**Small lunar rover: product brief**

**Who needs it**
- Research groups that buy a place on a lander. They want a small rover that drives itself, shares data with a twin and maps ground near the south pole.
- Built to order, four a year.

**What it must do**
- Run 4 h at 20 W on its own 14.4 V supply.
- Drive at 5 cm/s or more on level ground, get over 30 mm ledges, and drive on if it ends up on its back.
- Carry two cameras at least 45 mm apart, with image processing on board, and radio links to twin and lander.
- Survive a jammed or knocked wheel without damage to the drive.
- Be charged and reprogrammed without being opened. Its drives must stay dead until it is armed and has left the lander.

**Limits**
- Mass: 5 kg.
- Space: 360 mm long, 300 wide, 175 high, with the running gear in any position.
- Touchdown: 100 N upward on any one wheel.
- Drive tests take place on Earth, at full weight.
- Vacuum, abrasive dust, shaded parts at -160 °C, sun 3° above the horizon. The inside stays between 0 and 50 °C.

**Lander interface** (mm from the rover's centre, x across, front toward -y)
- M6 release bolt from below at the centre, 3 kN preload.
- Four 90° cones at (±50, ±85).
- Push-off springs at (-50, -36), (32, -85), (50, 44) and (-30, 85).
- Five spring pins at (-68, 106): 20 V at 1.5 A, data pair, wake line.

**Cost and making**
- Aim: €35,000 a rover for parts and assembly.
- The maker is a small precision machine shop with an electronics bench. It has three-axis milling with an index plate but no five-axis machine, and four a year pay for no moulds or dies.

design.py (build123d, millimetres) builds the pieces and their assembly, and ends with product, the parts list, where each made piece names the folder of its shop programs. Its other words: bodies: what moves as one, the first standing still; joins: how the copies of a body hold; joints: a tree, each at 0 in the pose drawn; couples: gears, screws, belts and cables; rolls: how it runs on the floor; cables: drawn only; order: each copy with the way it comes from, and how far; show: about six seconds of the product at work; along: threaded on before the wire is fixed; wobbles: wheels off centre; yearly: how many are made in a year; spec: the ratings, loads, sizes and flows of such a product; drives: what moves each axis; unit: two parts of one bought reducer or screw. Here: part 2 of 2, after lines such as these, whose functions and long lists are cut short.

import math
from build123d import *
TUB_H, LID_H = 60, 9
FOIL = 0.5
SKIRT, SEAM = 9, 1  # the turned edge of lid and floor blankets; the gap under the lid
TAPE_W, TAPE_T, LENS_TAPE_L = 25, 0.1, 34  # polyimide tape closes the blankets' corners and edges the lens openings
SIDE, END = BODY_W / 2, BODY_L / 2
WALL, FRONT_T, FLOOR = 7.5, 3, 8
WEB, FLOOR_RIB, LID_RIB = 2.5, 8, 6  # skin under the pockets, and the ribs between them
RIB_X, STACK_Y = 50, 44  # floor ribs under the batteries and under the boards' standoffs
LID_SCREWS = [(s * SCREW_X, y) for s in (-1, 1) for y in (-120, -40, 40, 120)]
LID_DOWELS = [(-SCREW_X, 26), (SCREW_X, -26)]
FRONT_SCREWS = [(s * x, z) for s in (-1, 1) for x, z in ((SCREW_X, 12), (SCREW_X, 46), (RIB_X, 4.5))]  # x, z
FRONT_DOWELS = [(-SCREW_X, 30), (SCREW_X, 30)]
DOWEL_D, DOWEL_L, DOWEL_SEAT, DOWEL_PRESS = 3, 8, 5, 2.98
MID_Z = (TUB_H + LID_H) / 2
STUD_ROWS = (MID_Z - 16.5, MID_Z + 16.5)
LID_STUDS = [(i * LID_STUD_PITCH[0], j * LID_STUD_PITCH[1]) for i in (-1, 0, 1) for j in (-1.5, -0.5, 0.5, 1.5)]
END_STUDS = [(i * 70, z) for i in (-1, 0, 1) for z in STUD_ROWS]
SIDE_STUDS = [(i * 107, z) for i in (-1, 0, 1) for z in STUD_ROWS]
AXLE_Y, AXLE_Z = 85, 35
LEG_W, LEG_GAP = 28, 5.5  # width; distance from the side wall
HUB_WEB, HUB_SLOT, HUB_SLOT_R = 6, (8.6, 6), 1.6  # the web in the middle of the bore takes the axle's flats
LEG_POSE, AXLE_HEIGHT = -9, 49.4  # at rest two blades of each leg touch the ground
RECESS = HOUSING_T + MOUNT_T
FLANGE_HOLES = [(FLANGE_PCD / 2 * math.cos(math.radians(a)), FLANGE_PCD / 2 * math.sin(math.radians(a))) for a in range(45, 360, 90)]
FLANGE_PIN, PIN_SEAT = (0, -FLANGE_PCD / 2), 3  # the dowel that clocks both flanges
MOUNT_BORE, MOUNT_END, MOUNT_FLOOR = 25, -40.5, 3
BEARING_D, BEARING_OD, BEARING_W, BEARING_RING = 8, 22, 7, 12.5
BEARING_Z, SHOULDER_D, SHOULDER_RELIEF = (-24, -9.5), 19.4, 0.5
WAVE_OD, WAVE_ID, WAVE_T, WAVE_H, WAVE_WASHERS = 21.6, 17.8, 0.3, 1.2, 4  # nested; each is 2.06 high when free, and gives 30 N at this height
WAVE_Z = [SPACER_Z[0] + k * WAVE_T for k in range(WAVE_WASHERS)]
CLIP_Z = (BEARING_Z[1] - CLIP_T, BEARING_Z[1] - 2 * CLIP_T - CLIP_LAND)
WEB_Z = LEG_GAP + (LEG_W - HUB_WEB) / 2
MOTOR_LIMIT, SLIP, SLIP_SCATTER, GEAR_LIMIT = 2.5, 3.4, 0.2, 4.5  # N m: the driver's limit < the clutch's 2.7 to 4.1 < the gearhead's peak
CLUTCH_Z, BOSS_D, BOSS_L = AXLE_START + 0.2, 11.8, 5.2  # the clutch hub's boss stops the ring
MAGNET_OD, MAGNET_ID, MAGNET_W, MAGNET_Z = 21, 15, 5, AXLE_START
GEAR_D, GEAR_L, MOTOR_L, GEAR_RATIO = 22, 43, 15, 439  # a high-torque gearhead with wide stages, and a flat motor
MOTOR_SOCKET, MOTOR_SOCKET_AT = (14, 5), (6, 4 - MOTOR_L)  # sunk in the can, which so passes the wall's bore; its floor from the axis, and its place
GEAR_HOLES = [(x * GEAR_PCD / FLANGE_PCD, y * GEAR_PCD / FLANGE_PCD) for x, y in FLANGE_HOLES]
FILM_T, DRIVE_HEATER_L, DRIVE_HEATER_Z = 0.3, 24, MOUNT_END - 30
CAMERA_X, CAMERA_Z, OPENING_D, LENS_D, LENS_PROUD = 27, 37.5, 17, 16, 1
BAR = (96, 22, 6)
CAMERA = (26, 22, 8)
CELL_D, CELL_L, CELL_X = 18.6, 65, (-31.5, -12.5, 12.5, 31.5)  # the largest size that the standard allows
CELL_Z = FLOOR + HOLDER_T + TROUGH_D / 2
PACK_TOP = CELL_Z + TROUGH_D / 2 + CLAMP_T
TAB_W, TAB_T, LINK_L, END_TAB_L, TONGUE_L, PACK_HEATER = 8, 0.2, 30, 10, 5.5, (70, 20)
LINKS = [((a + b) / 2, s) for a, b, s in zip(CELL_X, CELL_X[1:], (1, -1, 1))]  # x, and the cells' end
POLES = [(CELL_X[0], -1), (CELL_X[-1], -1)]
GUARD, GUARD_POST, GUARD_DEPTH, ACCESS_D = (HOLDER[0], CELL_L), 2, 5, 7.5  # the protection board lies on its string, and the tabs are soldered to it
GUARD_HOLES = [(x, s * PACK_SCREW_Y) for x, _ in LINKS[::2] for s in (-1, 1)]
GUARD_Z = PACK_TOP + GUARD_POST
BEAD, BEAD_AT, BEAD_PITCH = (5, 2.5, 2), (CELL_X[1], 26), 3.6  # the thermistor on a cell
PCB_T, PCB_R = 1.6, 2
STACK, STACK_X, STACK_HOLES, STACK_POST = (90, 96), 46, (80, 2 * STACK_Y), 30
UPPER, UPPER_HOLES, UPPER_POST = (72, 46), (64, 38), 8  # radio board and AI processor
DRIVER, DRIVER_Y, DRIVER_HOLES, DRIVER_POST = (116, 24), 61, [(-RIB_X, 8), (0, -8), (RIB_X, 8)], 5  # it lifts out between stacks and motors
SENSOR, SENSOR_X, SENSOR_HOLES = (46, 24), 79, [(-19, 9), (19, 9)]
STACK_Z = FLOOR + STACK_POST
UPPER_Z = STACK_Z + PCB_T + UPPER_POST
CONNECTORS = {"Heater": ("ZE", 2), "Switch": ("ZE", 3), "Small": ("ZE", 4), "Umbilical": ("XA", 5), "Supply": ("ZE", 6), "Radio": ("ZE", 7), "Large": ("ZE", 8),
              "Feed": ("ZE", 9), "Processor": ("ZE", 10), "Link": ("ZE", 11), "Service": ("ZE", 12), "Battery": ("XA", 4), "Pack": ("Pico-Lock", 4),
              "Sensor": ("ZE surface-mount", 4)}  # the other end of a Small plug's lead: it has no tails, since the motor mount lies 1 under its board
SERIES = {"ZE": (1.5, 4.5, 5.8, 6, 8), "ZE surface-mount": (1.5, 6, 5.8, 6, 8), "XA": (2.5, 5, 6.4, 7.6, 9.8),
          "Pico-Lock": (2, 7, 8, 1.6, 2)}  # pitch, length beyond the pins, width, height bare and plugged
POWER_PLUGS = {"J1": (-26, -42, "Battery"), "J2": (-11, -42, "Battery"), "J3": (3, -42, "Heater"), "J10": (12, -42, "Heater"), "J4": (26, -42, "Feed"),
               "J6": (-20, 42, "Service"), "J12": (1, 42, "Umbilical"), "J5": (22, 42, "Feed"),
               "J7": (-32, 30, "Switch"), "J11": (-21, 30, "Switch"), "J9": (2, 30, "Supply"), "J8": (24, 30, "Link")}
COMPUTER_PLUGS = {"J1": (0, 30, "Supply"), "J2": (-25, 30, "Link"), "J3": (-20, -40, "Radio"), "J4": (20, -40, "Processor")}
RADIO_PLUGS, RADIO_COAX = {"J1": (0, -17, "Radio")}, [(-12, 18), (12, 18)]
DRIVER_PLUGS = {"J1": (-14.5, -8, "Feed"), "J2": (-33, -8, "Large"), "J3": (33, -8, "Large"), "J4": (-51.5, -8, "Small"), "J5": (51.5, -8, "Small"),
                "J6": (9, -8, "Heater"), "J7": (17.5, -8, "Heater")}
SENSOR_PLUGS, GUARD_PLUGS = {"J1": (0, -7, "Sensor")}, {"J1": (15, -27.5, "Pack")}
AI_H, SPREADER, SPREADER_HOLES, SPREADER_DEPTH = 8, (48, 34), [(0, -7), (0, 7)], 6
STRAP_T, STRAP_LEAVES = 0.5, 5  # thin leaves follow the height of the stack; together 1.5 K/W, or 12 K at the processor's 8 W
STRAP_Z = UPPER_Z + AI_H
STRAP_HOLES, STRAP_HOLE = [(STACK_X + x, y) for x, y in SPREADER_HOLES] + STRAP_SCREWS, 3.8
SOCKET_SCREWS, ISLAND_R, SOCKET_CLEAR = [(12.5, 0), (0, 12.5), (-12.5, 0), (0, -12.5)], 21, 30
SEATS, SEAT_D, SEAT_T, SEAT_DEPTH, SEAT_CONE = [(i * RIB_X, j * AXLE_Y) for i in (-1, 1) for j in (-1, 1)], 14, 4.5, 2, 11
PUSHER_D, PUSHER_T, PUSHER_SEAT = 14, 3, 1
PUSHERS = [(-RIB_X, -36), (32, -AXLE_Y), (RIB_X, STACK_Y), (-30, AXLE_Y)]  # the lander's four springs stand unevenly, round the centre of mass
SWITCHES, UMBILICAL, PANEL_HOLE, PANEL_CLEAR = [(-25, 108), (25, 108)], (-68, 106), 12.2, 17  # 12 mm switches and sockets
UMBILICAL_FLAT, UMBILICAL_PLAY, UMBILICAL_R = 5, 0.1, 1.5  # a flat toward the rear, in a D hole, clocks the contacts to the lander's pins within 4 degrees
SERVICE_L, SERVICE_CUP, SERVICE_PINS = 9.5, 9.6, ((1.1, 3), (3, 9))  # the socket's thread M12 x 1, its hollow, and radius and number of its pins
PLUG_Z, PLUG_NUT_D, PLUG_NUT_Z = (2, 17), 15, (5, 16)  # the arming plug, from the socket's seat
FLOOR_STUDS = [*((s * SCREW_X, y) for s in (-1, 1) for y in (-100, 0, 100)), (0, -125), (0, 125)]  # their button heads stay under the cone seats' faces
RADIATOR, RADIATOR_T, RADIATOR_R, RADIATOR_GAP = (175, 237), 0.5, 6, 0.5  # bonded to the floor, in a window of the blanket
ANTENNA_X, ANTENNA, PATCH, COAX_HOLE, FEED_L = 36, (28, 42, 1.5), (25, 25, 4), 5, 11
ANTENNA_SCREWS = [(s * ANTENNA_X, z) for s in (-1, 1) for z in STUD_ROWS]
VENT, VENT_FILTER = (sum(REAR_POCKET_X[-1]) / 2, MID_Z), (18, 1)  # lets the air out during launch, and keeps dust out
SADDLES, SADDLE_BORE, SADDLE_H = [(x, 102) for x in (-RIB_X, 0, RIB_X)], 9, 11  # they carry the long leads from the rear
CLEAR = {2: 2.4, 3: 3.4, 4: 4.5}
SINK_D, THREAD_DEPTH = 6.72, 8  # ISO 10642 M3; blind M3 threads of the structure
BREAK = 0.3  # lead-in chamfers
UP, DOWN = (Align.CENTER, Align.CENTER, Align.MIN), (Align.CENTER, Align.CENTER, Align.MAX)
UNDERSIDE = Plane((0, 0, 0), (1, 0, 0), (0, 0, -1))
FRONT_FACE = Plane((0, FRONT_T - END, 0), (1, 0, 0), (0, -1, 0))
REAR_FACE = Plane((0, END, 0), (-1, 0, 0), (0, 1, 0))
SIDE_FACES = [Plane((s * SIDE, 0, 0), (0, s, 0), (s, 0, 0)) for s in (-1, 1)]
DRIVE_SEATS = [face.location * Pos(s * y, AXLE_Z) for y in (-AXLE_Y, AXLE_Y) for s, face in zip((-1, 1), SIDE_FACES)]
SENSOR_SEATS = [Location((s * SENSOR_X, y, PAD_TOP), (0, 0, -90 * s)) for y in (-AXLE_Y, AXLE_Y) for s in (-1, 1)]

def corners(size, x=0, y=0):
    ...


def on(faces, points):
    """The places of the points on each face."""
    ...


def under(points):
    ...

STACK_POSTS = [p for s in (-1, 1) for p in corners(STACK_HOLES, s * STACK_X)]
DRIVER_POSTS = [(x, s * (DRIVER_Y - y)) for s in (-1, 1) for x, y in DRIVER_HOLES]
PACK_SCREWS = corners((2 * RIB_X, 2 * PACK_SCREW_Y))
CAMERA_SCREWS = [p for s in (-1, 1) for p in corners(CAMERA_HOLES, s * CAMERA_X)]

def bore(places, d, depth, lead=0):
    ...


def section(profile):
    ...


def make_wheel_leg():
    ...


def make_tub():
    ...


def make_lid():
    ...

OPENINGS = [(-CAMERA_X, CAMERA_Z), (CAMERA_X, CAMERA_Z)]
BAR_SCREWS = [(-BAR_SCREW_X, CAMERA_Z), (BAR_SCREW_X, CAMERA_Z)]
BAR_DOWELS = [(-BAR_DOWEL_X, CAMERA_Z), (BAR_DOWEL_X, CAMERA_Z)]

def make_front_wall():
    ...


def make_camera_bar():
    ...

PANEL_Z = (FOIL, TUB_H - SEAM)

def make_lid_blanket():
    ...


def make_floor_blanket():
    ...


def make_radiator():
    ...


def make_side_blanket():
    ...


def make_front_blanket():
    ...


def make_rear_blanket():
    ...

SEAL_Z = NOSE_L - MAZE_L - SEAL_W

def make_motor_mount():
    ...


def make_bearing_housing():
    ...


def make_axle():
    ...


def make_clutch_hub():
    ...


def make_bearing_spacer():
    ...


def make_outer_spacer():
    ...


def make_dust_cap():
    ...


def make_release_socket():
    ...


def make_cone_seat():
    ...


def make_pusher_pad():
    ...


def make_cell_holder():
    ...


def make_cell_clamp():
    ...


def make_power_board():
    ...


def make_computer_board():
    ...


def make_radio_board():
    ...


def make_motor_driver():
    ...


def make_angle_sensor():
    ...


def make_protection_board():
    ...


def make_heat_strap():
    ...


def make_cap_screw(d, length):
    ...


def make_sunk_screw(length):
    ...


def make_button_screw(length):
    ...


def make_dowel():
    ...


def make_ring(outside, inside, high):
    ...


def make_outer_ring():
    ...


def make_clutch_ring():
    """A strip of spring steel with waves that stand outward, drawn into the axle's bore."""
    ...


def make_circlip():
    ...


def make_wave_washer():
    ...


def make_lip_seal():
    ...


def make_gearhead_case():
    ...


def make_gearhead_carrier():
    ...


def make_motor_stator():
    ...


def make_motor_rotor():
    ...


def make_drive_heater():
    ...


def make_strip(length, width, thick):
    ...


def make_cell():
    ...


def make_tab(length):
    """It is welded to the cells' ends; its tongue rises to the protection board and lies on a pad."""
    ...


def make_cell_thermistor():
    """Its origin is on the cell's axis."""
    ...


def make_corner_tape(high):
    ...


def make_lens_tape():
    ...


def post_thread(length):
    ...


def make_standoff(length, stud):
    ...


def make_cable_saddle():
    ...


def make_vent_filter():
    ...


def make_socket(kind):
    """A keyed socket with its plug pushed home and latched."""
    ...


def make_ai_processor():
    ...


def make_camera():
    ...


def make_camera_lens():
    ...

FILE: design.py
def make_antenna():
    with BuildPart() as antenna:
        add(make_strip(*ANTENNA))
        with BuildSketch(Plane.XY.offset(ANTENNA[2])):
            RectangleRounded(PATCH[0], PATCH[1], 2)
        extrude(amount=PATCH[2])
        Cylinder(2, FEED_L, align=DOWN)  # coaxial socket: it reaches through the wall
        bore([(0, z - MID_Z, ANTENNA[2]) for z in STUD_ROWS], CLEAR[3], ANTENNA[2])
    return antenna.part


def make_switch():
    with BuildPart() as switch:
        revolve(section([(0, -18), (10, -18), (10, -12), (12, -12), (12, 0), (14, 0), (14, 1.5, 0.8), (9.2, 1.5), (9.2, -2.6), (0, -2.6)]), Axis.Z)
        with Locations((-2.5, 0, -18), (2.5, 0, -18)):
            Box(0.5, 2.2, 5, align=DOWN)  # tabs
    return switch.part


def make_switch_plunger():
    with BuildPart() as plunger:
        revolve(section([(0, -1), (9, -1), (9, 3.5, 0.3), (0, 3.5)]), Axis.Z)
    return plunger.part


def make_panel_nut(thick):
    with BuildPart() as nut:
        with BuildSketch(Plane.XY.offset(WEB)):
            RegularPolygon(7, 6, major_radius=False)
            Circle(6.04, mode=Mode.SUBTRACT)
        extrude(amount=thick)
    return nut.part


def make_service_socket():
    with BuildPart() as socket:
        revolve(section([(0, -6.5), (12, -6.5), (12, -2), (15, -2), (15, 0), (12, 0), (12, SERVICE_L, 0.4), (SERVICE_CUP, SERVICE_L), (SERVICE_CUP, 1), (0, 1)]), Axis.Z)
        with Locations((0, 0, -10)):
            for radius, pins in SERVICE_PINS:
                with PolarLocations(radius, pins, 30):
                    Cylinder(0.3, 17.5, align=UP)  # pins and solder cups
        with Locations((0, SERVICE_CUP / 2, 1)):
            Box(2.2, 1.2, SERVICE_L, align=UP, mode=Mode.SUBTRACT)  # key slot
    return socket.part


def make_arming_plug():
    """It caps the service socket, with its collar sealed on the socket's rim, and links ARM to ground."""
    core, collar = SERVICE_CUP - 0.2, SERVICE_L + 1.5
    with BuildPart() as plug:
        revolve(section([(0, PLUG_Z[0]), (core, PLUG_Z[0], BREAK), (core, SERVICE_L), (11.8, SERVICE_L), (11.8, collar), (core, collar), (core, PLUG_Z[1], BREAK), (0, PLUG_Z[1])]), Axis.Z)
        with Locations((0, SERVICE_CUP / 2, PLUG_Z[0] + BREAK)):
            Box(2, 1, SERVICE_L - PLUG_Z[0], align=UP)  # key
        with Locations((0, 0, PLUG_Z[0])):
            for radius, pins in SERVICE_PINS:
                with PolarLocations(radius, pins, 30):
                    Cylinder(0.35, 6, align=UP, mode=Mode.SUBTRACT)  # contacts
    return plug.part


def make_arming_nut():
    collar = SERVICE_L + 1.5
    with BuildPart() as nut:
        revolve(section([(12.08, PLUG_NUT_Z[0], BREAK), (PLUG_NUT_D, PLUG_NUT_Z[0], BREAK), (PLUG_NUT_D, PLUG_NUT_Z[1], 0.5), (SERVICE_CUP, PLUG_NUT_Z[1]), (SERVICE_CUP, collar), (12.08, collar)]), Axis.Z)
        with Locations(*[(s * (PLUG_NUT_D + 13) / 2, 0, collar + 1) for s in (-1, 1)]):
            Box(PLUG_NUT_D, PLUG_NUT_D, PLUG_NUT_Z[1], align=UP, mode=Mode.SUBTRACT)  # flats for the torque spanner
    return nut.part


def make_umbilical():
    """Five flat contacts, on which the lander's spring pins stand: they part without force."""
    with BuildPart() as target:
        revolve(section([(0, -10), (12, -10, 0.4), (12, 0), (15, 0), (15, 1.5, 0.5), (11, 1.5), (11, 1), (0, 1)]), Axis.Z)
        with Locations((0, UMBILICAL_FLAT + 6)):
            Box(12, 12, 10, align=DOWN, mode=Mode.SUBTRACT)  # the flat lies beside the first contact
        with Locations((0, 0, 1)):
            with PolarLocations(3.4, 5, 90):
                Cylinder(1.3, 0.3, align=UP)
        with Locations((0, 0, -10)):
            with PolarLocations(3.4, 5, 90):
                Cylinder(0.5, 3, align=DOWN)  # solder cups
    return target.part


# ================================================================ places
BODY = Pos(0, 0, AXLE_HEIGHT - AXLE_Z)
LEGS = ["front right", "front left", "rear right", "rear left"]
HANDS = [-1, 1, -1, 1]
DRIVES = [BODY * seat for seat in DRIVE_SEATS]
HUBS = [drive * Rot(0, 0, s * LEG_POSE) for drive, s in zip(DRIVES, HANDS)]
SENSORS = [BODY * seat for seat in SENSOR_SEATS]
SIDES = [BODY * face.location for face in SIDE_FACES]
FRONT, REAR = BODY * FRONT_FACE.offset(FRONT_T).location, BODY * REAR_FACE.location
BOTTOM, TOP = BODY * UNDERSIDE.location, BODY * Pos(0, 0, TUB_H + LID_H)
BAR_BACK = FRONT * Pos(0, CAMERA_Z, -FRONT_T - BAR[2])
PACKS = [BODY * Pos(s * RIB_X, 0) for s in (-1, 1)]
POWER, COMPUTER = (BODY * Pos(s * STACK_X, 0, STACK_Z) for s in (-1, 1))
RADIO, PROCESSOR = (BODY * Pos(s * STACK_X, 0, UPPER_Z) for s in (-1, 1))
DRIVERS = [BODY * Location((0, s * DRIVER_Y, FLOOR + DRIVER_POST), (0, 0, 90 + 90 * s)) for s in (-1, 1)]
SERVICE = REAR * Pos(0, MID_Z, -WALL)
OVER = Rot(180, 0, 0)
GUARDS = [pack * Pos(0, 0, GUARD_Z) for pack in PACKS]
MOTORS = [drive * Pos(0, 0, MOUNT_END - GEAR_L) * Rot(0, 0, math.copysign(90, s * drive.position.Y)) for drive, s in zip(DRIVES, HANDS)]  # each socket faces its driver
BOARDS = {"Power board-1": (POWER, POWER_PLUGS), "Computer board-1": (COMPUTER, COMPUTER_PLUGS), "Radio board-1": (RADIO, RADIO_PLUGS),
          **{f"Motor driver-{k + 1}": (place, DRIVER_PLUGS) for k, place in enumerate(DRIVERS)},
          **{f"Angle sensor-{k + 1}": (place, SENSOR_PLUGS) for k, place in enumerate(SENSORS)},
          **{f"Protection board-{k + 1}": (place, GUARD_PLUGS) for k, place in enumerate(GUARDS)}}
SOCKETS = {kind: [(name, place * Pos(x, y, PCB_T)) for name, (place, plugs) in BOARDS.items() for x, y, its in plugs.values() if its == kind] for kind in CONNECTORS}
TAPE_CORNERS = [(1, 1), (-1, 1), (-1, -1), (1, -1)]


def at(places, z, points=((0, 0),)):
    return on(places, [(x, y, z) for x, y in points])


def cell_end(x, s):
    return Location((x, s * CELL_L / 2, CELL_Z), (0, 0, 90 + 90 * s))


def taped(over, z):
    """The four upright corners of the body under so many blankets."""
    return [BODY * Location((i * (SIDE + over * FOIL), j * (END + over * FOIL), z), (0, 0, 90 * k)) for k, (i, j) in enumerate(TAPE_CORNERS)]


if __name__ == "__main__":
    leg, mount, housing, axle, spacer, cap = make_wheel_leg(), make_motor_mount(), make_bearing_housing(), make_axle(), make_bearing_spacer(), make_dust_cap()
    case, carrier, stator, rotor, heater = make_gearhead_case(), make_gearhead_carrier(), make_motor_stator(), make_motor_rotor(), make_drive_heater()
    inner, outer, clip, seal = make_ring(BEARING_RING, BEARING_D, BEARING_W), make_outer_ring(), make_circlip(), make_lip_seal()
    outer_spacer, wave_washer, clutch_hub, clutch_ring = make_outer_spacer(), make_wave_washer(), make_clutch_hub(), make_clutch_ring()
    magnet, washer, dowel = make_ring(MAGNET_OD, MAGNET_ID, MAGNET_W), make_ring(12, 4.3, 1), make_dowel()
    holder, clamp, cell, film = make_cell_holder(), make_cell_clamp(), make_cell(), make_strip(*PACK_HEATER, FILM_T)
    link, end_tab, saddle = make_tab(LINK_L), make_tab(END_TAB_L), make_cable_saddle()
    driver, sensor, guard, bead, sleeve = make_motor_driver(), make_angle_sensor(), make_protection_board(), make_cell_thermistor(), make_ring(4, 2.2, GUARD_POST)
    socket = {kind: make_socket(kind) for kind in CONNECTORS}
    corner_tape, skirt_tape, lens_tape = make_corner_tape(PANEL_Z[1] - SKIRT), make_corner_tape(SKIRT - FOIL), make_lens_tape()
    long_post, short_post, board_spacer = make_standoff(STACK_POST, 6), make_standoff(DRIVER_POST, 6), make_standoff(UPPER_POST, 0)
    camera, lens, antenna, pad, side_blanket = make_camera(), make_camera_lens(), make_antenna(), make_pusher_pad(), make_side_blanket()
    switch, plunger, switch_nut, seat, button = make_switch(), make_switch_plunger(), make_panel_nut(3), make_cone_seat(), make_button_screw(5)
    leaf, strap_screw = make_heat_strap(), make_button_screw(8)
    m2x6, m2x8, m2x12, m3x5, m3x6, m4x10 = (make_cap_screw(d, n) for d, n in ((2, 6), (2, 8), (2, 12), (3, 5), (3, 6), (4, 10)))
    sunk8, sunk10, sunk12, sunk16, sunk30 = (make_sunk_screw(n) for n in (8, 10, 12, 16, 30))
    assembly = Compound(children=[
        BODY * make_tub(),  # Tub-1
        TOP * Pos(0, 0, -LID_H) * make_lid(),  # Lid-1
        FRONT * Pos(0, 0, -FRONT_T) * make_front_wall(),  # Front wall-1
        *[p * sunk16 for p in at(TOP, 0, LID_SCREWS)],  # Lid screw
        *[p * sunk10 for p in at(FRONT, 0, FRONT_SCREWS)],  # Wall screw
        *[p * dowel for p in at(TOP, -LID_H - DOWEL_SEAT, LID_DOWELS)],  # Dowel
        *[p * dowel for p in at(FRONT, -DOWEL_L, FRONT_DOWELS + BAR_DOWELS)],  # Dowel
        *[p * dowel for p in at(DRIVES, -RECESS - PIN_SEAT, [FLANGE_PIN])],  # Dowel
        TOP * make_lid_blanket(),  # Lid blanket-1
        BOTTOM * make_floor_blanket(),  # Floor blanket-1
        FRONT * make_front_blanket(),  # Front blanket-1
        REAR * make_rear_blanket(),  # Rear blanket-1
        *[p * side_blanket for p in SIDES],  # Side blanket
        *[p * m3x5 for p in at(TOP, FOIL, LID_STUDS)],  # Blanket screw
        *[p * m3x5 for p in at([FRONT, REAR], FOIL, END_STUDS)],  # Blanket screw
        *[p * m3x5 for p in at(SIDES, FOIL, SIDE_STUDS)],  # Blanket screw
        *[BODY * p * button for p in at(under(FLOOR_STUDS), FOIL)],  # Floor screw
        *[p * corner_tape for p in taped(1, SKIRT)],  # Corner tape
        *[p * skirt_tape for p in taped(2, FOIL) + taped(2, TUB_H)],  # Skirt tape
        *[p * lens_tape for p in at(FRONT, FOIL, OPENINGS)],  # Lens tape
        BOTTOM * make_radiator(),  # Radiator-1
        *[p * Pos(0, 0, LEG_GAP + LEG_W / 2) * Rot(0, 90 - 90 * s, 0) * leg for p, s in zip(HUBS, HANDS)],  # Wheel-leg
        *[p * washer for p in at(HUBS, WEB_Z + HUB_WEB)],  # Hub washer
        *[p * m4x10 for p in at(HUBS, WEB_Z + HUB_WEB + 1)],  # Hub screw
        *[p * cap for p in HUBS],  # Dust cap
        *[p * axle for p in HUBS],  # Axle
        *[p * spacer for p in HUBS],  # Bearing spacer
        *[p * magnet for p in at(HUBS, MAGNET_Z)],  # Ring magnet
        *[p * inner for p in on(HUBS, [(0, 0, z) for z in BEARING_Z])],  # Bearing inner ring
        *[p * outer for p in on(DRIVES, [(0, 0, z) for z in BEARING_Z])],  # Bearing outer ring
        *[p * outer_spacer for p in DRIVES],  # Outer spacer
        *[p * wave_washer for p in on(DRIVES, [(0, 0, z) for z in WAVE_Z])],  # Wave washer
        *[p * clip for p in on(DRIVES, [(0, 0, z) for z in CLIP_Z])],  # Circlip
        *[p * seal for p in at(DRIVES, SEAL_Z)],  # Lip seal
        *[p * housing for p in DRIVES],  # Bearing housing
        *[p * mount for p in DRIVES],  # Motor mount
        *[p * sunk12 for p in at(DRIVES, 0, FLANGE_HOLES)],  # Flange screw
        *[p * case for p in at(DRIVES, MOUNT_END)],  # Gearhead case
        *[p * carrier for p in at(DRIVES, MOUNT_END)],  # Gearhead carrier
        *[p * clutch_hub for p in DRIVES],  # Clutch hub
        *[p * clutch_ring for p in at(DRIVES, CLUTCH_Z)],  # Clutch ring
        *[p * stator for p in MOTORS],  # Motor stator
        *[p * rotor for p in MOTORS],  # Motor rotor
        *[p * m2x6 for p in at(DRIVES, MOUNT_END + MOUNT_FLOOR, GEAR_HOLES)],  # Gearhead screw
        *[p * heater for p in at(DRIVES, DRIVE_HEATER_Z)],  # Drive heater
        *[p * sensor for p in SENSORS],  # Angle sensor
        *[p * m2x6 for p in at(SENSORS, PCB_T, SENSOR_HOLES)],  # Sensor screw
        FRONT * Pos(0, CAMERA_Z, -FRONT_T) * make_camera_bar(),  # Camera bar-1
        *[p * sunk8 for p in at(FRONT, 0, BAR_SCREWS)],  # Bar screw
        *[BAR_BACK * Pos(x, 0) * camera for x, _ in OPENINGS],  # Camera
        *[BAR_BACK * Pos(x, 0) * lens for x, _ in OPENINGS],  # Camera lens
        *[p * OVER * m2x12 for p in at(BAR_BACK, -CAMERA[2], CAMERA_SCREWS)],  # Camera screw
        *[p * holder for p in at(PACKS, FLOOR)],  # Cell holder
        *[p * cell_end(x, s) * Rot(-90, 0, 0) * cell for p in PACKS for x, s in zip(CELL_X, (-1, 1, -1, 1))],  # Cell
        *[p * cell_end(x, s) * link for p in PACKS for x, s in LINKS],  # Cell link
        *[p * cell_end(x, s) * end_tab for p in PACKS for x, s in POLES],  # End tab
        *[p * OVER * clamp for p in at(PACKS, PACK_TOP)],  # Cell clamp
        *[p * sunk30 for p in at(BODY, PACK_TOP, PACK_SCREWS)],  # Battery screw
        *[p * film for p in at(PACKS, PACK_TOP)],  # Battery heater
        *[p * bead for p in at(PACKS, CELL_Z, [BEAD_AT])],  # Cell thermistor
        *[p * sleeve for p in at(PACKS, PACK_TOP, GUARD_HOLES)],  # Protection spacer
        *[p * guard for p in GUARDS],  # Protection board
        *[p * m2x8 for p in at(GUARDS, PCB_T, GUARD_HOLES)],  # Protection screw
        POWER * make_power_board(),  # Power board-1
        COMPUTER * make_computer_board(),  # Computer board-1
        RADIO * make_radio_board(),  # Radio board-1
        PROCESSOR * make_ai_processor(),  # AI processor-1
        *[p * driver for p in DRIVERS],  # Motor driver
        *[p * socket["Heater"] for _, p in SOCKETS["Heater"]],  # Heater connector
        *[p * socket["Switch"] for _, p in SOCKETS["Switch"]],  # Switch connector
        *[p * socket["Small"] for _, p in SOCKETS["Small"]],  # Small connector
        *[p * socket["Umbilical"] for _, p in SOCKETS["Umbilical"]],  # Umbilical connector
        *[p * socket["Supply"] for _, p in SOCKETS["Supply"]],  # Supply connector
        *[p * socket["Radio"] for _, p in SOCKETS["Radio"]],  # Radio connector
        *[p * socket["Large"] for _, p in SOCKETS["Large"]],  # Large connector
        *[p * socket["Feed"] for _, p in SOCKETS["Feed"]],  # Feed connector
        *[p * socket["Processor"] for _, p in SOCKETS["Processor"]],  # Processor connector
        *[p * socket["Link"] for _, p in SOCKETS["Link"]],  # Link connector
        *[p * socket["Service"] for _, p in SOCKETS["Service"]],  # Service connector
        *[p * socket["Battery"] for _, p in SOCKETS["Battery"]],  # Battery connector
        *[p * socket["Pack"] for _, p in SOCKETS["Pack"]],  # Pack connector
        *[p * socket["Sensor"] for _, p in SOCKETS["Sensor"]],  # Sensor connector
        *[p * long_post for p in at(BODY, FLOOR, STACK_POSTS + SADDLES)],  # Long standoff
        *[p * saddle for p in at(BODY, STACK_Z, SADDLES)],  # Cable saddle
        *[p * short_post for p in at(BODY, FLOOR, DRIVER_POSTS)],  # Short standoff
        *[p * board_spacer for p in at([POWER, COMPUTER], PCB_T, corners(UPPER_HOLES))],  # Board spacer
        *[p * m3x5 for p in at(DRIVERS, PCB_T, DRIVER_HOLES)],  # Board screw
        *[p * m3x5 for p in at([POWER, COMPUTER], PCB_T, corners(STACK_HOLES))],  # Board screw
        *[p * OVER * m3x5 for p in at([POWER, COMPUTER], 0, corners(UPPER_HOLES))],  # Board screw
        *[p * m3x5 for p in at([RADIO, PROCESSOR], PCB_T, corners(UPPER_HOLES))],  # Board screw
        *[BODY * Pos(0, 0, STRAP_Z + k * STRAP_T) * leaf for k in range(STRAP_LEAVES)],  # Heat strap
        *[p * strap_screw for p in at(BODY, STRAP_Z + STRAP_LEAVES * STRAP_T, STRAP_HOLES)],  # Strap screw
        BODY * make_release_socket(),  # Release socket-1
        *[p * sunk8 for p in at(BODY, FLOOR, SOCKET_SCREWS)],  # Socket screw
        *[BODY * p * pad for p in at(under(PUSHERS), -PUSHER_SEAT)],  # Pusher pad
        *[BODY * p * sunk8 for p in at(under(PUSHERS), PUSHER_T - PUSHER_SEAT)],  # Pad screw
        *[BODY * p * seat for p in at(under(SEATS), -SEAT_DEPTH)],  # Cone seat
        *[BODY * p * sunk8 for p in at(under(SEATS), SEAT_T - SEAT_DEPTH - (SEAT_CONE - SINK_D) / 2)],  # Seat screw
        *[BODY * p * switch for p in at(under(SWITCHES), RADIATOR_T)],  # Separation switch

        *[BODY * p * plunger for p in at(under(SWITCHES), RADIATOR_T)],  # Switch plunger
        *[p * switch_nut for p in at(BODY, 0, SWITCHES)],  # Switch nut
        BODY * Pos(*UMBILICAL, -RADIATOR_T) * Rot(0, 180, 0) * make_umbilical(),  # Umbilical-1
        BODY * Pos(*UMBILICAL) * make_panel_nut(2),  # Umbilical nut-1
        REAR * Pos(*VENT, WEB - WALL) * make_vent_filter(),  # Vent filter-1
        SERVICE * make_service_socket(),  # Service socket-1
        SERVICE * make_panel_nut(2),  # Service nut-1
        SERVICE * make_arming_plug(),  # Arming plug-1
        SERVICE * make_arming_nut(),  # Arming nut-1
        *[p * antenna for p in at(REAR, FOIL, [(-ANTENNA_X, MID_Z), (ANTENNA_X, MID_Z)])],  # Antenna
        *[p * m3x6 for p in at(REAR, FOIL + ANTENNA[2], ANTENNA_SCREWS)],  # Antenna screw
    ])


# ================================================================ product
def copies(piece, first, count=1):
    return [f"{piece}-{k}" for k in range(first, first + count)]


def put(names, way=(0, 0, 1), travel=80):
    return {"put": [names] if isinstance(names, str) else names, "from": list(way), "travel": travel}


def group(name, steps, way=(0, 0, 1), travel=80):
    return [{"group": name, "steps": steps}, put("@" + name, way, travel)]


def sockets_of(name):
    return [f"{kind} connector-{k + 1}" for kind, places in SOCKETS.items() for k, (owner, _) in enumerate(places) if owner == name]


def board_steps(name):
    return [{"put": [name]}, put(sockets_of(name), travel=15)]


def drive_steps(k, out):
    """Gearmotor and mount go into the wall from outside, then the bearing unit, whose clutch is pressed together and tried for its slip on the bench, then the screws.
    The hub screw, which comes last, draws the wave washers to their working height."""
    n, back = k + 1, (-out[0], 0, 0)
    rings = [[f"Bearing inner ring-{2 * k + j}", f"Bearing outer ring-{2 * k + j}"] for j in (1, 2)]
    motor = [{"put": [f"Motor mount-{n}"]}, put([f"{piece}-{n}" for piece in ("Gearhead case", "Gearhead carrier", "Motor stator", "Motor rotor")], back, 25),
             put(copies("Gearhead screw", 4 * k + 1, 4), out, 45)]
    clutch = [{"put": [f"Clutch hub-{n}"]}, put(f"Clutch ring-{n}", out, 10), put(f"Axle-{n}", out, 10), put(f"Ring magnet-{n}", back, 15)]
    bearings = [{"put": [f"Bearing housing-{n}"]}, put(rings[1], back, 35), *(put(clip, back, 25) for clip in copies("Circlip", 2 * k + 1, 2)),
                put([f"Bearing spacer-{n}", f"Outer spacer-{n}"], back, 25), *(put(washer, back, 20) for washer in copies("Wave washer", WAVE_WASHERS * k + 1, WAVE_WASHERS)[::-1]),
                put(rings[0], back, 15), put(f"Lip seal-{n}", out, 15), *group(f"{LEGS[k]} clutch", clutch, back, 55)]
    return [put(f"Dowel-{7 + k}", out, 15), *group(f"{LEGS[k]} motor", motor, out, 105), *group(f"{LEGS[k]} bearings", bearings, out, 45),
            put(copies("Flange screw", 4 * k + 1, 4), out, 20), put(f"Drive heater-{n}", travel=40),
            *group(f"{LEGS[k]} sensor", board_steps(f"Angle sensor-{n}"), travel=30), put(copies("Sensor screw", 2 * k + 1, 2), travel=30)]


def battery_steps(k):
    n = k + 1
    string = [{"put": [f"Cell holder-{n}"]}, put(copies("Cell", 4 * k + 1, 4), travel=25), put(f"Cell clamp-{n}", travel=20),
              put([f"Battery heater-{n}", f"Cell thermistor-{n}", *copies("Protection spacer", 4 * k + 1, 4)], travel=10),
              *group(f"protection {n}", board_steps(f"Protection board-{n}"), travel=15), put(copies("Protection screw", 4 * k + 1, 4), travel=15),
              put([f"Cell link-{3 * k + j}" for j in (1, 3)], BEHIND, 10), put([f"Cell link-{3 * k + 2}", *copies("End tab", 2 * k + 1, 2)], AHEAD, 10)]
    return [*group(f"battery {n}", string), put(copies("Battery screw", 2 * k + 1, 2))]


def stack_steps(k, lower, upper):
    steps = [*board_steps(lower), put(copies("Board spacer", 4 * k + 1, 4), travel=20), put(copies("Board screw", 15 + 4 * k, 4), BELOW, 15),
             put(upper, travel=20), *([put(sockets_of(upper), travel=15)] if upper in BOARDS else []), put(copies("Board screw", 23 + 4 * k, 4), travel=15)]
    return [*group(f"stack {k + 1}", steps, travel=40), put(copies("Board screw", 7 + 4 * k, 4), travel=40)]


def plug(name, reference):
    """Where a lead leaves a plug, in the tub's coordinates."""
    place, plugs = BOARDS[name]
    x, y, kind = plugs[reference]
    return (BODY.inverse() * place * Pos(x, y, PCB_T + SERIES[CONNECTORS[kind][0]][-1])).position


def lead(d, colour, *points):
    """A PTFE-insulated lead through corners, each rounded to a little over three diameters."""
    points = [Vector(p) + BODY.position for p in points]
    ways = [(b - a).normalized() for a, b in zip(points, points[1:])]
    through = [(points[0], ways[0])]
    for corner, into, out in zip(points[1:], ways, ways[1:]):
        cut = max(3.3 * d, 3) * math.tan(math.radians(into.get_angle(out)) / 2)
        through += [(p, way) for p, way in ((corner - into * cut, into), (corner + out * cut, out)) if (p - through[-1][0]).length > 1]
    through.append((points[-1], ways[-1]))
    return {"d": d, "finish": f"{colour} plastic", "through": [["body", [round(v, 2) for v in p], [round(v, 3) for v in way]] for p, way in through]}


def arch(start, end, z, *past):
    """Corners of a lead that rises from start to height z, crosses over past these points and comes down on end."""
    start, end = Vector(start), Vector(end)
    return start, (start.X, start.Y, z), *past, (end.X, end.Y, past[-1][2] if past else z), end


def drive_leads(k):
    s, y, driver = HANDS[k], DRIVE_SEATS[k].position.Y, f"Motor driver-{k // 2 + 1}"
    same, tail = s * y < 0, (BODY.inverse() * MOTORS[k] * Pos(0, *MOTOR_SOCKET_AT)).position
    phases, film = plug(driver, "J3" if same else "J2"), (s * (SIDE + DRIVE_HEATER_Z + 3), y, AXLE_Z + GEAR_D / 2 + FILM_T)
    return [lead(2.5, "black", tail, (tail.X, math.copysign(DRIVER_Y, y), AXLE_Z), (phases.X, phases.Y, AXLE_Z), phases),
            lead(1.5, "blue", *arch(plug(f"Angle sensor-{k + 1}", "J1"), plug(driver, "J5" if same else "J4"), 65)),
            lead(1, "orange", *arch(film, plug(driver, "J7" if same else "J6"), 53))]


def battery_leads(k):
    """The fused poles and the heater of one string: out to the front, along the standoffs, then up and back into their plugs."""
    edge, mouth = -STACK[1] / 2 - 3, plug(f"Protection board-{k + 1}", "J1") - (0, SERIES["Pico-Lock"][2] / 2, 1)
    film = Vector(PACKS[k].position.X + TAB_W, -PACK_HEATER[1] / 2, PACK_TOP + GUARD_POST / 2)
    poles, heater = plug("Power board-1", ("J2", "J1")[k]), plug("Power board-1", ("J3", "J10")[k])
    out = [mouth, mouth - (0, 4, 0), (mouth.X, edge, 24), (poles.X + 12, edge, 24)] if k else [mouth, mouth - (0, 4, 0), (mouth.X, -43, 31), (mouth.X, edge - 4, 31)]
    warm = [film, (film.X, edge, film.Z), *[(heater.X + 5, edge, film.Z)] * k]
    return [lead(2, "red", *out[:-1], *arch(out[-1], poles, 58)), lead(1.2, "orange", *warm[:-1], *arch(warm[-1], heater, 53))]


def camera_flex(s):
    back, socket = FRONT_T + BAR[2] + CAMERA[2] + 2 - END, Vector(STACK_X + 18 * s, -UPPER[1] / 2, UPPER_Z + PCB_T + 1.5)
    x, way = s * CAMERA_X, STACK_X + 5 * s
    past = [(x, -102), (0, -96), (0, -60), (way, -54)] if s < 0 else [(x, -102), (way - 4, -92), (way - 4, -54)]
    return lead(0.5, "amber", (x, back, CAMERA_Z), (x, back + 5, CAMERA_Z), *((*p, socket.Z) for p in [(x, back + 5), *past, (way, -34), (socket.X, -28)]), socket)


def coax(k):
    s, (x, y) = 2 * k - 1, RADIO_COAX[k]
    start, x1 = Vector(x - STACK_X, y, UPPER_Z + PCB_T + 1), s * ANTENNA_X
    return lead(1.2, "grey", start, (start.X, 53, start.Z), (s * RIB_X, 62, start.Z), (s * RIB_X, 108, start.Z), (x1, 116, MID_Z), (x1, END + FOIL - FEED_L, MID_Z))


def switch_lead(k):
    (x, y), goal = SWITCHES[k], plug("Power board-1", ("J11", "J7")[k])
    gap, z, over = math.copysign(2.2, x), STACK_Z + SADDLE_H - 1.5, 53 + 2 * k
    return lead(1.5, "yellow", (x, y, 22.5), (x, y + 3, z), (gap, y + 3, z), (gap, 72, z), (gap, 58, over), (-20, 54, over), (-48, 52, over), (goal.X, goal.Y, over), goal)


def service_lead():
    y, z, goal = END - WALL - 10, STACK_Z + SADDLE_H + 2, plug("Power board-1", "J6")
    return lead(2.5, "green", (0, y, MID_Z), (0, y - 6.5, MID_Z), (0, y - 11, z), (0, 78, z), (-6, 66, 62), (-50, 60, 62), (goal.X, goal.Y, 62), goal)


def umbilical_lead():
    x, z, goal = 2 - RIB_X, STACK_Z + SADDLE_H - 1, plug("Power board-1", "J12")
    return lead(2, "green", (*UMBILICAL, 12.5), (*UMBILICAL, 24), (x, 114, z), (x, 74, z), (goal.X, 60, 58), (goal.X, goal.Y, 58), goal)


def thread(male, d, pitch, z0, z1, x=0, y=0):
    return {"male": male, "d": d, "pitch": pitch, "from": [x, y, z0], "to": [x, y, z1]}


def made(folder, material, finish, **more):
    return {"folder": folder, "material": material, "finish": finish, **more}


def bought(name, material, finish, grams, **more):
    return {"bought": name, "material": material, "finish": finish, "grams": grams, **more}


def standard(name):
    return {"bought": name, "finish": "stainless steel"}


def connector(series, ways):
    maker, amps, grams = {"ZE": ("JST", 2, 0.12), "ZE surface-mount": ("JST", 2, 0.12), "XA": ("JST", 3, 0.3), "Pico-Lock": ("Molex", 6, 0.08)}[series]
    return bought(f"{maker} {series} socket with keyed, latching plug, {ways} ways, {amps} A a way", "PA6", "white plastic", round(grams * (ways + 1), 1))


def standoff(length, grams):
    return bought(f"male-female hexagon standoff M3 x {length} + 6, 5.5 across flats, brass", "brass", "brass", grams,
                  threads=[thread(True, 3, 0.5, 0, -6), thread(False, 3, 0.5, length, length - post_thread(length))])


AHEAD, BEHIND, BELOW = (0, -1, 0), (0, 1, 0), (0, 0, -1)
ALU, HARD_ALU, TITANIUM = "aluminium 6061-T6", "aluminium 7075-T6", "titanium grade 2"
GREY, DARK, GOLD = "#85878b anodised aluminium", "#2e2b28 anodised aluminium", "#d9a30f gold foil"
GEARMOTOR = (f"flat brushless motor 22 mm, 12 V 6 W, 5700 rpm, 5 mN m, 10 mN m/A, Hall encoder, latching 8-way socket, "
             f"with high-torque 4-stage planetary gearbox {GEAR_D} x {GEAR_L}, {GEAR_RATIO}:1, 55%, {GEAR_LIMIT} N m peak, vacuum grade")
CAMERA_UNIT = "camera module 1.2 Mpx, global shutter, 3.3 V 0.5 W, with M12 x 0.5 lens"
SWITCH_UNIT = "sealed plunger switch 12 mm, normally closed, 36 V 2 A"
SERVICE_UNIT = "sealed round panel socket M12 x 1, keyed, 12 pins, 1.5 A, with nut for a 2.5 wall"
ARMING_UNIT = "sealed bridging plug M12 x 1, keyed, 12 ways, 1 and 3 linked, with PTFE seal and a coupling nut that shields it"
UMBILICAL_UNIT = "sealed target for five spring pins, gold contacts, 3 A, M12 x 1 with a flat, 11 across, and nut"
TURNING = ("Wheel-leg", "Hub washer", "Hub screw", "Dust cap", "Axle", "Bearing spacer", "Ring magnet", "Clutch ring", "Clutch hub", "Gearhead carrier")
TAPES = [*zip(copies("Corner tape", 1, 4), ["Rear blanket-1"] * 2 + ["Front blanket-1"] * 2), *zip(copies("Corner tape", 1, 4), [f"Side blanket-{n}" for n in (2, 1, 1, 2)]),
         *zip(copies("Skirt tape", 1, 8), ["Floor blanket-1"] * 4 + ["Lid blanket-1"] * 4), *zip(copies("Lens tape", 1, 2), ["Front blanket-1"] * 2)]

product = {
    "name": "Lunar micro-rover",
    "yearly": 4,
    "pieces": {
        "Wheel-leg": made("wheel_leg", "titanium grade 5", "#6f6759 titanium"),  # grade 2 would bend beside a slot when one blade edge lands first
        "Tub": made("tub", ALU, GREY),
        "Lid": made("lid", ALU, GREY),
        "Front wall": made("front_wall", ALU, GREY),
        "Camera bar": made("camera_bar", ALU, DARK),
        **{f"{name} blanket": made(f"{name.lower()}_blanket", "PET", GOLD) for name in ("Lid", "Floor")},  # PET stands for aluminised polyimide
        **{f"{name} blanket": made(f"{name.lower()}_blanket", "PET", "aluminium") for name in ("Front", "Rear", "Side")},  # the same, with its bare metal coat outward
        "Motor mount": made("motor_mount", HARD_ALU, "aluminium"),
        "Bearing housing": made("bearing_housing", HARD_ALU, DARK),
        "Dust cap": made("dust_cap", HARD_ALU, DARK),
        "Axle": made("axle", "stainless steel 420", "stainless steel"),
        "Clutch hub": made("clutch_hub", "stainless steel 420", "stainless steel"),
        "Bearing spacer": made("bearing_spacer", "stainless steel 303", "stainless steel"),
        "Outer spacer": made("outer_spacer", "stainless steel 303", "stainless steel"),
        "Radiator": made("radiator", "aluminium 5052-H32", "white paint"),
        "Cone seat": made("cone_seat", TITANIUM, "titanium"),
        "Release socket": made("release_socket", TITANIUM, "titanium"),
        "Pusher pad": made("pusher_pad", TITANIUM, "titanium"),
        "Cell holder": made("cell_holder", "acetal (POM)", "#c9b99a plastic"),
        "Cell clamp": made("cell_clamp", ALU, "anodised aluminium"),
        "Heat strap": made("heat_strap", "copper", "copper"),
        **{name: made(name.lower().replace(" ", "_"), "FR4", "green plastic") for name in ("Power board", "Computer board", "Radio board", "Motor driver", "Angle sensor", "Protection board")},
        "Gearhead case": bought(GEARMOTOR, "stainless steel", "steel", 60, threads=[thread(False, 2, 0.4, 0, -4, x, y) for x, y in GEAR_HOLES]),
        "Gearhead carrier": bought(GEARMOTOR, "steel", "steel", 43),
        "Motor stator": bought(GEARMOTOR, "steel and copper", "black paint", 24),
        "Motor rotor": bought(GEARMOTOR, "steel", "nickel", 6),
        "Bearing inner ring": standard("BEARING 608"),
        "Bearing outer ring": standard("BEARING 608"),
        "Clutch ring": bought(f"tolerance ring as torque limiter, 12 x 10.5 x 5.5, slips at {SLIP} N m within {SLIP_SCATTER:.0%}, dry film lubricant", "stainless spring steel 301", "stainless steel", 0.5, flexible=True),
        "Wave washer": bought("wave spring washer for bearing 608, 21.6 x 17.8 x 0.3, 30 N", "stainless spring steel 301", "stainless steel", 0.28, flexible=True),
        "Circlip": bought("bore circlip without lugs 22 x 1, groove 23 x 1.1", "stainless spring steel 301", "stainless steel", 0.9, flexible=True),
        "Lip seal": bought("spring-loaded PTFE rotary lip seal 10 x 18 x 3, in a stainless case", "PTFE", "white plastic", 1.2, flexible=True),
        "Ring magnet": bought("ring magnet 21 x 15 x 5, magnetised across, samarium-cobalt", "samarium-cobalt", "nickel", 7.1),
        "Hub washer": bought("large washer ISO7093 M4, 12 x 1", "stainless steel 304", "stainless steel", 0.8),
        "Drive heater": bought("polyimide film heater 14.4 V 1 W with thermostat and thermal fuse, good for twice that power", "polyimide", "#c8741a plastic", 0.5),
        "Battery heater": bought("polyimide film heater 14.4 V 3 W with thermostat and thermal fuse, good for twice that power", "polyimide", "#c8741a plastic", 1),
        "Cell": bought("lithium-ion cell 18650, 3.6 V 3.2 Ah, steel can", "steel DC01", "#2f9e4f plastic", 47),
        "Cell link": bought("nickel-plated cell tab 30 x 8 x 0.2 with solder tongue", "steel DC01", "nickel", 0.6),
        "End tab": bought("nickel-plated cell tab 10 x 8 x 0.2 with solder tongue", "steel DC01", "nickel", 0.3),
        "Cell thermistor": bought("NTC thermistor 10k, epoxy bead with sleeved legs", "epoxy", "black plastic", 0.1),
        "Protection spacer": bought(f"PEEK spacer sleeve for M2, 4 x {GUARD_POST}", "PEEK", "#c9b99a plastic", 0.03),
        **{f"{name} tape": bought(f"polyimide tape {TAPE_W} wide, {name.lower()} patch", "polyimide", "#d9980d gold foil", grams) for name, grams in (("Corner", 0.18), ("Skirt", 0.03), ("Lens", 0.09))},
        "Cable saddle": bought("PEEK cable saddle with M3 stud and tie, for a bundle of 9", "PEEK", "#c9b99a plastic", 0.7, threads=[thread(True, 3, 0.5, 0, -5)]),
        "Vent filter": bought("sintered stainless mesh disc 18 x 1, 10 micron", "stainless steel 316", "stainless steel", 1.2),
        "AI processor": bought("AI processor module 5 V 8 W with heat spreader and two camera ports", "FR4 and aluminium", "#30343a paint", 55,
                               threads=[thread(False, 3, 0.5, AI_H, AI_H - SPREADER_DEPTH, x, y) for x, y in SPREADER_HOLES]),
        "Camera": bought(CAMERA_UNIT, "aluminium", "black paint", 12, threads=[thread(False, 12, 0.5, 0, -5)]),
        "Camera lens": bought(CAMERA_UNIT, "aluminium and glass", "#221d1c paint", 6, threads=[thread(True, 12, 0.5, 0, -4)]),
        "Antenna": bought("UHF ceramic patch antenna 25 x 25 on a base plate, coaxial feed", "ceramic", "#d8d2c0 plastic", 14),
        "Separation switch": bought(SWITCH_UNIT, "stainless steel 304", "stainless steel", 5, threads=[thread(True, 12, 0.75, 0, -12)]),
        "Switch plunger": bought(SWITCH_UNIT, "stainless steel 304", "stainless steel", 0.8),
        "Switch nut": bought(SWITCH_UNIT, "brass", "nickel", 1.1, threads=[thread(False, 12, 0.75, WEB, WEB + 3)]),
        "Service socket": bought(SERVICE_UNIT, "zinc alloy", "nickel", 6.2, threads=[thread(True, 12, 1, 0, SERVICE_L)]),
        "Service nut": bought(SERVICE_UNIT, "brass", "nickel", 1, threads=[thread(False, 12, 1, WEB, WEB + 2)]),
        "Arming plug": bought(ARMING_UNIT, "PEEK", "#c9b99a plastic", 1.6),
        "Arming nut": bought(ARMING_UNIT, "brass", "nickel", 6.5, threads=[thread(False, 12, 1, PLUG_NUT_Z[0], SERVICE_L)]),
        "Umbilical": bought(UMBILICAL_UNIT, "stainless steel and PEEK", "nickel", 5, threads=[thread(True, 12, 1, 0, -10)]),
        "Umbilical nut": bought(UMBILICAL_UNIT, "brass", "nickel", 1, threads=[thread(False, 12, 1, WEB, WEB + 2)]),
        **{f"{kind} connector": connector(*CONNECTORS[kind]) for kind in CONNECTORS},
        "Long standoff": standoff(STACK_POST, 6.6),
        "Short standoff": standoff(DRIVER_POST, 1.2),
        "Board spacer": bought(f"hexagon standoff M3 x {UPPER_POST}, female-female, 5.5 across flats, brass", "brass", "brass", 1.4, threads=[thread(False, 3, 0.5, UPPER_POST, 0)]),
        "Dowel": standard(f"ISO2338 {DOWEL_D}x{DOWEL_L}"),
        **{f"{name} screw": standard(f"ISO4762 {size}") for name, size in (("Blanket", "M3x5"), ("Board", "M3x5"), ("Antenna", "M3x6"), ("Hub", "M4x10"),
                                                                          ("Gearhead", "M2x6"), ("Sensor", "M2x6"), ("Protection", "M2x8"), ("Camera", "M2x12"))},
        "Floor screw": standard("ISO7380 M3x5"),
        "Strap screw": standard("ISO7380 M3x8"),
        **{f"{name} screw": standard(f"ISO10642 M3x{length}") for name, length in (("Lid", 16), ("Wall", 10), ("Flange", 12), ("Bar", 8), ("Socket", 8), ("Pad", 8), ("Seat", 8), ("Battery", 30))},
    },
    "bodies": {"body": ["Tub-1"],
               **{f"{name} leg": [f"{piece}-{k + 1}" for piece in TURNING] + copies("Bearing inner ring", 2 * k + 1, 2) for k, name in enumerate(LEGS)},
               **{f"{name} rotor": [f"Motor rotor-{k + 1}"] for k, name in enumerate(LEGS)}},
    "joins": [  # every screw is also set with vacuum-grade thread locker, which is not listed
        *([dowel, "Camera bar-1" if dowel in copies("Dowel", 5, 2) else "Tub-1", "press"] for dowel in copies("Dowel", 1, 10)),
        *([f"{a}-{n}", f"{b}-{n}", how] for n in range(1, 5)
          for a, b, how in (("Lip seal", "Bearing housing", "press"), ("Clutch ring", "Clutch hub", "press"), ("Clutch ring", "Axle", "press"),
                            ("Ring magnet", "Axle", "glue"), ("Drive heater", "Gearhead case", "glue"))),
        *([f"Battery heater-{n}", f"Cell clamp-{n}", "glue"] for n in (1, 2)),
        *([cell, f"Cell clamp-{k + 1}", "glue"] for k in (0, 1) for cell in copies("Cell", 4 * k + 1, 4)),
        *([f"Cell thermistor-{k + 1}", f"Cell-{4 * k + 2}", "glue"] for k in (0, 1)),
        ["Vent filter-1", "Tub-1", "glue"], ["Radiator-1", "Tub-1", "glue"], ["Lid blanket-1", "Lid-1", "glue"],
        *([tape, blanket, "glue"] for tape, blanket in TAPES),
        *([f"Cell link-{3 * k + j}", f"Cell-{4 * k + j + i}", "weld"] for k in (0, 1) for j in (1, 2, 3) for i in (0, 1)),  # spot welds
        *([f"End tab-{2 * k + j}", f"Cell-{4 * k + i}", "weld"] for k in (0, 1) for j, i in ((1, 1), (2, 4))),
        *([part, f"Protection board-{k + 1}", "solder"] for k in (0, 1) for part in (*copies("Cell link", 3 * k + 1, 3), *copies("End tab", 2 * k + 1, 2), f"Cell thermistor-{k + 1}")),
        *([socket, name, "solder"] for name in BOARDS for socket in sockets_of(name)),
    ],
    "joints": [{"name": joint, "type": "hinge", "on": "body", "moves": moves, "at": list(drive.position), "axis": [1, 0, 0]}
               for name, drive in zip(LEGS, DRIVES) for joint, moves in ((name, f"{name} leg"), (f"{name} rotor", f"{name} rotor"))],
    "couples": [{"follows": f"{name} rotor", "drive": name, "ratio": GEAR_RATIO, "between": [f"Motor rotor-{k + 1}", f"Gearhead carrier-{k + 1}"], "unit": True}
                for k, name in enumerate(LEGS)],
    # 5 mN m x 439 x 55% = 1.2 N m; at the driver's limit, 1.03 A x 10 mN m/A x 439 x 55% = 2.5 N m; 5700 rpm / 439 = 13 rpm
    "drives": [{"joint": name, "by": [f"Motor stator-{k + 1}", f"Motor rotor-{k + 1}"], "rated": 1.2, "peak": MOTOR_LIMIT, "speed": 78, "brake": False} for k, name in enumerate(LEGS)],
    "rolls": {"along": list(AHEAD), "wheels": [[name, f"Wheel-leg-{k + 1}"] for k, name in enumerate(LEGS)], "wobbles": True},  # the legs run true; their blades lift the body
    # Each string of four cells has its own protection board, with a 7 A fuse, a thermistor on a cell, and switches that open on any one cell's voltage,
    # on heat, cold or 6 A, and close again by themselves. Only its fused poles leave it (red lead).
    # Rails, all from the power board:
    #   battery 14.4 V, 6 A: both strings (J1, J2), through the main switch and a current gauge that only reports
    #   motors 14.4 V, 4.2 A peak: through the watchdog's switch, and a very fast 3.5 A fuse for each driver (J4, J5, two 2 A ways a pole); the drivers make their own 3.3 V
    #   heaters 0.7 A at 14.4 V from the battery when the computer says so, or 0.95 A at 19.6 V from the lander through a 2 A fuse:
    #     each battery's on J3 or J10 behind 0.75 A, each axle's two on its driver's J6 and J7 behind 0.5 A
    #   charger (BQ24650) 20 V, 0.55 A through a 1.5 A fuse: 0.6 A into the cells up to 16.4 V, ending at a tenth of that current; the computer can switch it off
    #   5 V, 3 A: step-down converter to the computer (J9), which feeds the AI processor (J4) and the radios (J3); these boards make their own 3.3 V
    # Each motor and its Hall encoder: a DRV8313 of 2.5 A on its axle's driver, J2 or J3, black lead; its own comparator chops it at 1.03 A.
    # No brakes: on a slope the drivers hold the legs, and without power the rover settles on two blades of each.
    # Each angle sensor: the same driver's J4 or J5, blue lead. Drivers and computer talk over RS-485, through the power board's J8.
    #   The pair passes a TVS array (SM712) at the socket of the computer and of each driver, ahead of the transceiver (THVD1420), which reads an idle bus as high.
    # Cameras: flat flex to the AI processor. Radios: the computer's J3; coaxial leads to the antennas.
    # On the lander: the umbilical (J12, 3 A a way) brings 20 V, 1.5 A for heaters and charger, the RS-485 pair, and a wake line that starts the computer and locks the motor rail.
    # Start: with the arming plug on, the two separation switches in series (J7, J11) close the main switch as the rover leaves the lander, and the computer then holds it closed.
    # Stop: without the arming plug's link on the service socket (J6) the main switch is open, which cuts all drives; the watchdog cuts the motor rail when the computer's heartbeat stops.
    # On the bench the service lead takes the plug's place, with its stop button in the link. It also feeds the charger, and carries the RS-485 pair and the programming lines of all three controllers.
    "cables": [
        *(cable for k in range(4) for cable in drive_leads(k)),
        *(cable for k in range(2) for cable in (*battery_leads(k), coax(k), switch_lead(k), camera_flex(2 * k - 1))),
        lead(3, "red", *arch(plug("Power board-1", "J4"), plug("Motor driver-1", "J1"), 58)),
        lead(3, "red", *arch(plug("Power board-1", "J5"), plug("Motor driver-2", "J1"), 58)),
        lead(2, "blue", *arch(plug("Power board-1", "J8"), plug("Computer board-1", "J2"), 55)),
        lead(2, "red", *arch(plug("Power board-1", "J9"), plug("Computer board-1", "J1"), 58)),
        lead(1.5, "blue", *arch(plug("Radio board-1", "J1"), plug("Computer board-1", "J3"), 64, (-22, -26, 64), (-10, -30, 56))),
        lead(2, "red", *arch(plug("Computer board-1", "J4"), (STACK_X, -40, 0), 56)[:3], (STACK_X, -30, UPPER_Z + PCB_T + 1.5), (STACK_X, -UPPER[1] / 2, UPPER_Z + PCB_T + 1.5)),
        service_lead(), umbilical_lead(),
    ],
    "order": [  # the leads are laid and plugged in before the lid goes on; sockets are drawn with their plugs in
        {"put": ["Tub-1"]},
        put("Radiator-1", BELOW, 15), put("Release socket-1"), put(copies("Socket screw", 1, 4)),
        put(copies("Pusher pad", 1, 4) + copies("Cone seat", 1, 4), BELOW, 15), put(copies("Pad screw", 1, 4) + copies("Seat screw", 1, 4), BELOW, 15),
        *(step for n in (1, 2) for step in (put([f"Separation switch-{n}", f"Switch plunger-{n}"], BELOW, 30), put(f"Switch nut-{n}"))),
        put("Umbilical-1", BELOW, 20), put("Umbilical nut-1"),
        put("Service socket-1", AHEAD, 20), put("Service nut-1", BEHIND, 15), put("Vent filter-1", BEHIND, 15),
        put(copies("Short standoff", 1, 6)), put(copies("Long standoff", 1, 11)), put(copies("Cable saddle", 1, 3)),
        *(step for k, s in enumerate(HANDS) for step in drive_steps(k, (s, 0, 0))),
        *battery_steps(0), *battery_steps(1),
        *stack_steps(0, "Power board-1", "Radio board-1"), *stack_steps(1, "Computer board-1", "AI processor-1"),
        *(step for n in (1, 2) for step in group(f"driver {n}", board_steps(f"Motor driver-{n}"))), put(copies("Board screw", 1, 6)),
        *(put(leaf, travel=30) for leaf in copies("Heat strap", 1, STRAP_LEAVES)), put(copies("Strap screw", 1, 4), travel=20),
        put(copies("Dowel", 1, 2), travel=15), put(copies("Dowel", 3, 2), AHEAD, 15),
        *group("stereo head", [{"put": ["Camera bar-1"]}, put(copies("Dowel", 5, 2), AHEAD, 15), *(put([f"Camera-{n}", f"Camera lens-{n}"], BEHIND, 20) for n in (1, 2)),
                               put(copies("Camera screw", 1, 8), BEHIND, 20), put("Front wall-1", AHEAD, 15), put(copies("Bar screw", 1, 2), AHEAD, 15)], AHEAD, 30),
        put(copies("Wall screw", 1, 6), AHEAD, 20),
        put("Rear blanket-1", BEHIND, 15), put(copies("Blanket screw", 19, 6), BEHIND, 15),
        put(copies("Antenna", 1, 2), BEHIND, 15), put(copies("Antenna screw", 1, 4), BEHIND, 15),  # their coaxial leads are plugged on through the open top
        put("Lid-1", travel=20), put(copies("Lid screw", 1, 8), travel=25),
        *(step for k, s in enumerate((-1, 1)) for step in (put(f"Side blanket-{k + 1}", (s, 0, 0), 30), put(copies("Blanket screw", 25 + 6 * k, 6), (s, 0, 0), 15))),
        put("Front blanket-1", AHEAD, 15), put(copies("Blanket screw", 13, 6), AHEAD, 15),
        put("Floor blanket-1", BELOW, 20), put(copies("Floor screw", 1, 8), BELOW, 15),
        put("Lid blanket-1", travel=20), put(copies("Blanket screw", 1, 12), travel=15),
        put(copies("Lens tape", 1, 2), AHEAD, 10),
        *(put(names, (i, j, 0), 15) for k, (i, j) in enumerate(TAPE_CORNERS) for names in (f"Corner tape-{k + 1}", [f"Skirt tape-{k + 1}", f"Skirt tape-{k + 5}"])),
        *(put(f"{piece}-{k + 1}", (s, 0, 0), 35) for k, s in enumerate(HANDS) for piece in ("Dust cap", "Wheel-leg", "Hub washer", "Hub screw")),
        put(["Arming plug-1", "Arming nut-1"], BEHIND, 15),  # the rover is dead until this step
    ],
    "show": [{"move": {"roll": 450}, "seconds": 4, "steady": True}, {"move": {"roll": 0}, "seconds": 3, "steady": True}],
    "spec": {"grams": 5000, "volts": 14.4, "watts": 20, "run_hours": 4, "size": [None, 2 * (SIDE + LEG_GAP + LEG_W), None], "mates": [["Release socket-1", "M6"]],
             "loads": [*({"joint": name, "newton_metres": round(SLIP * (1 + SLIP_SCATTER), 1)} for name in LEGS), {"on": "Wheel-leg-1", "newtons": 100, "way": [0, 0, 1]}],  # the clutch's greatest slip; a landing on one leg
             "hot": {heater: 20 for heater in copies("Drive heater", 1, 4) + copies("Battery heater", 1, 2)}},  # their thermostats open at 20 C
}
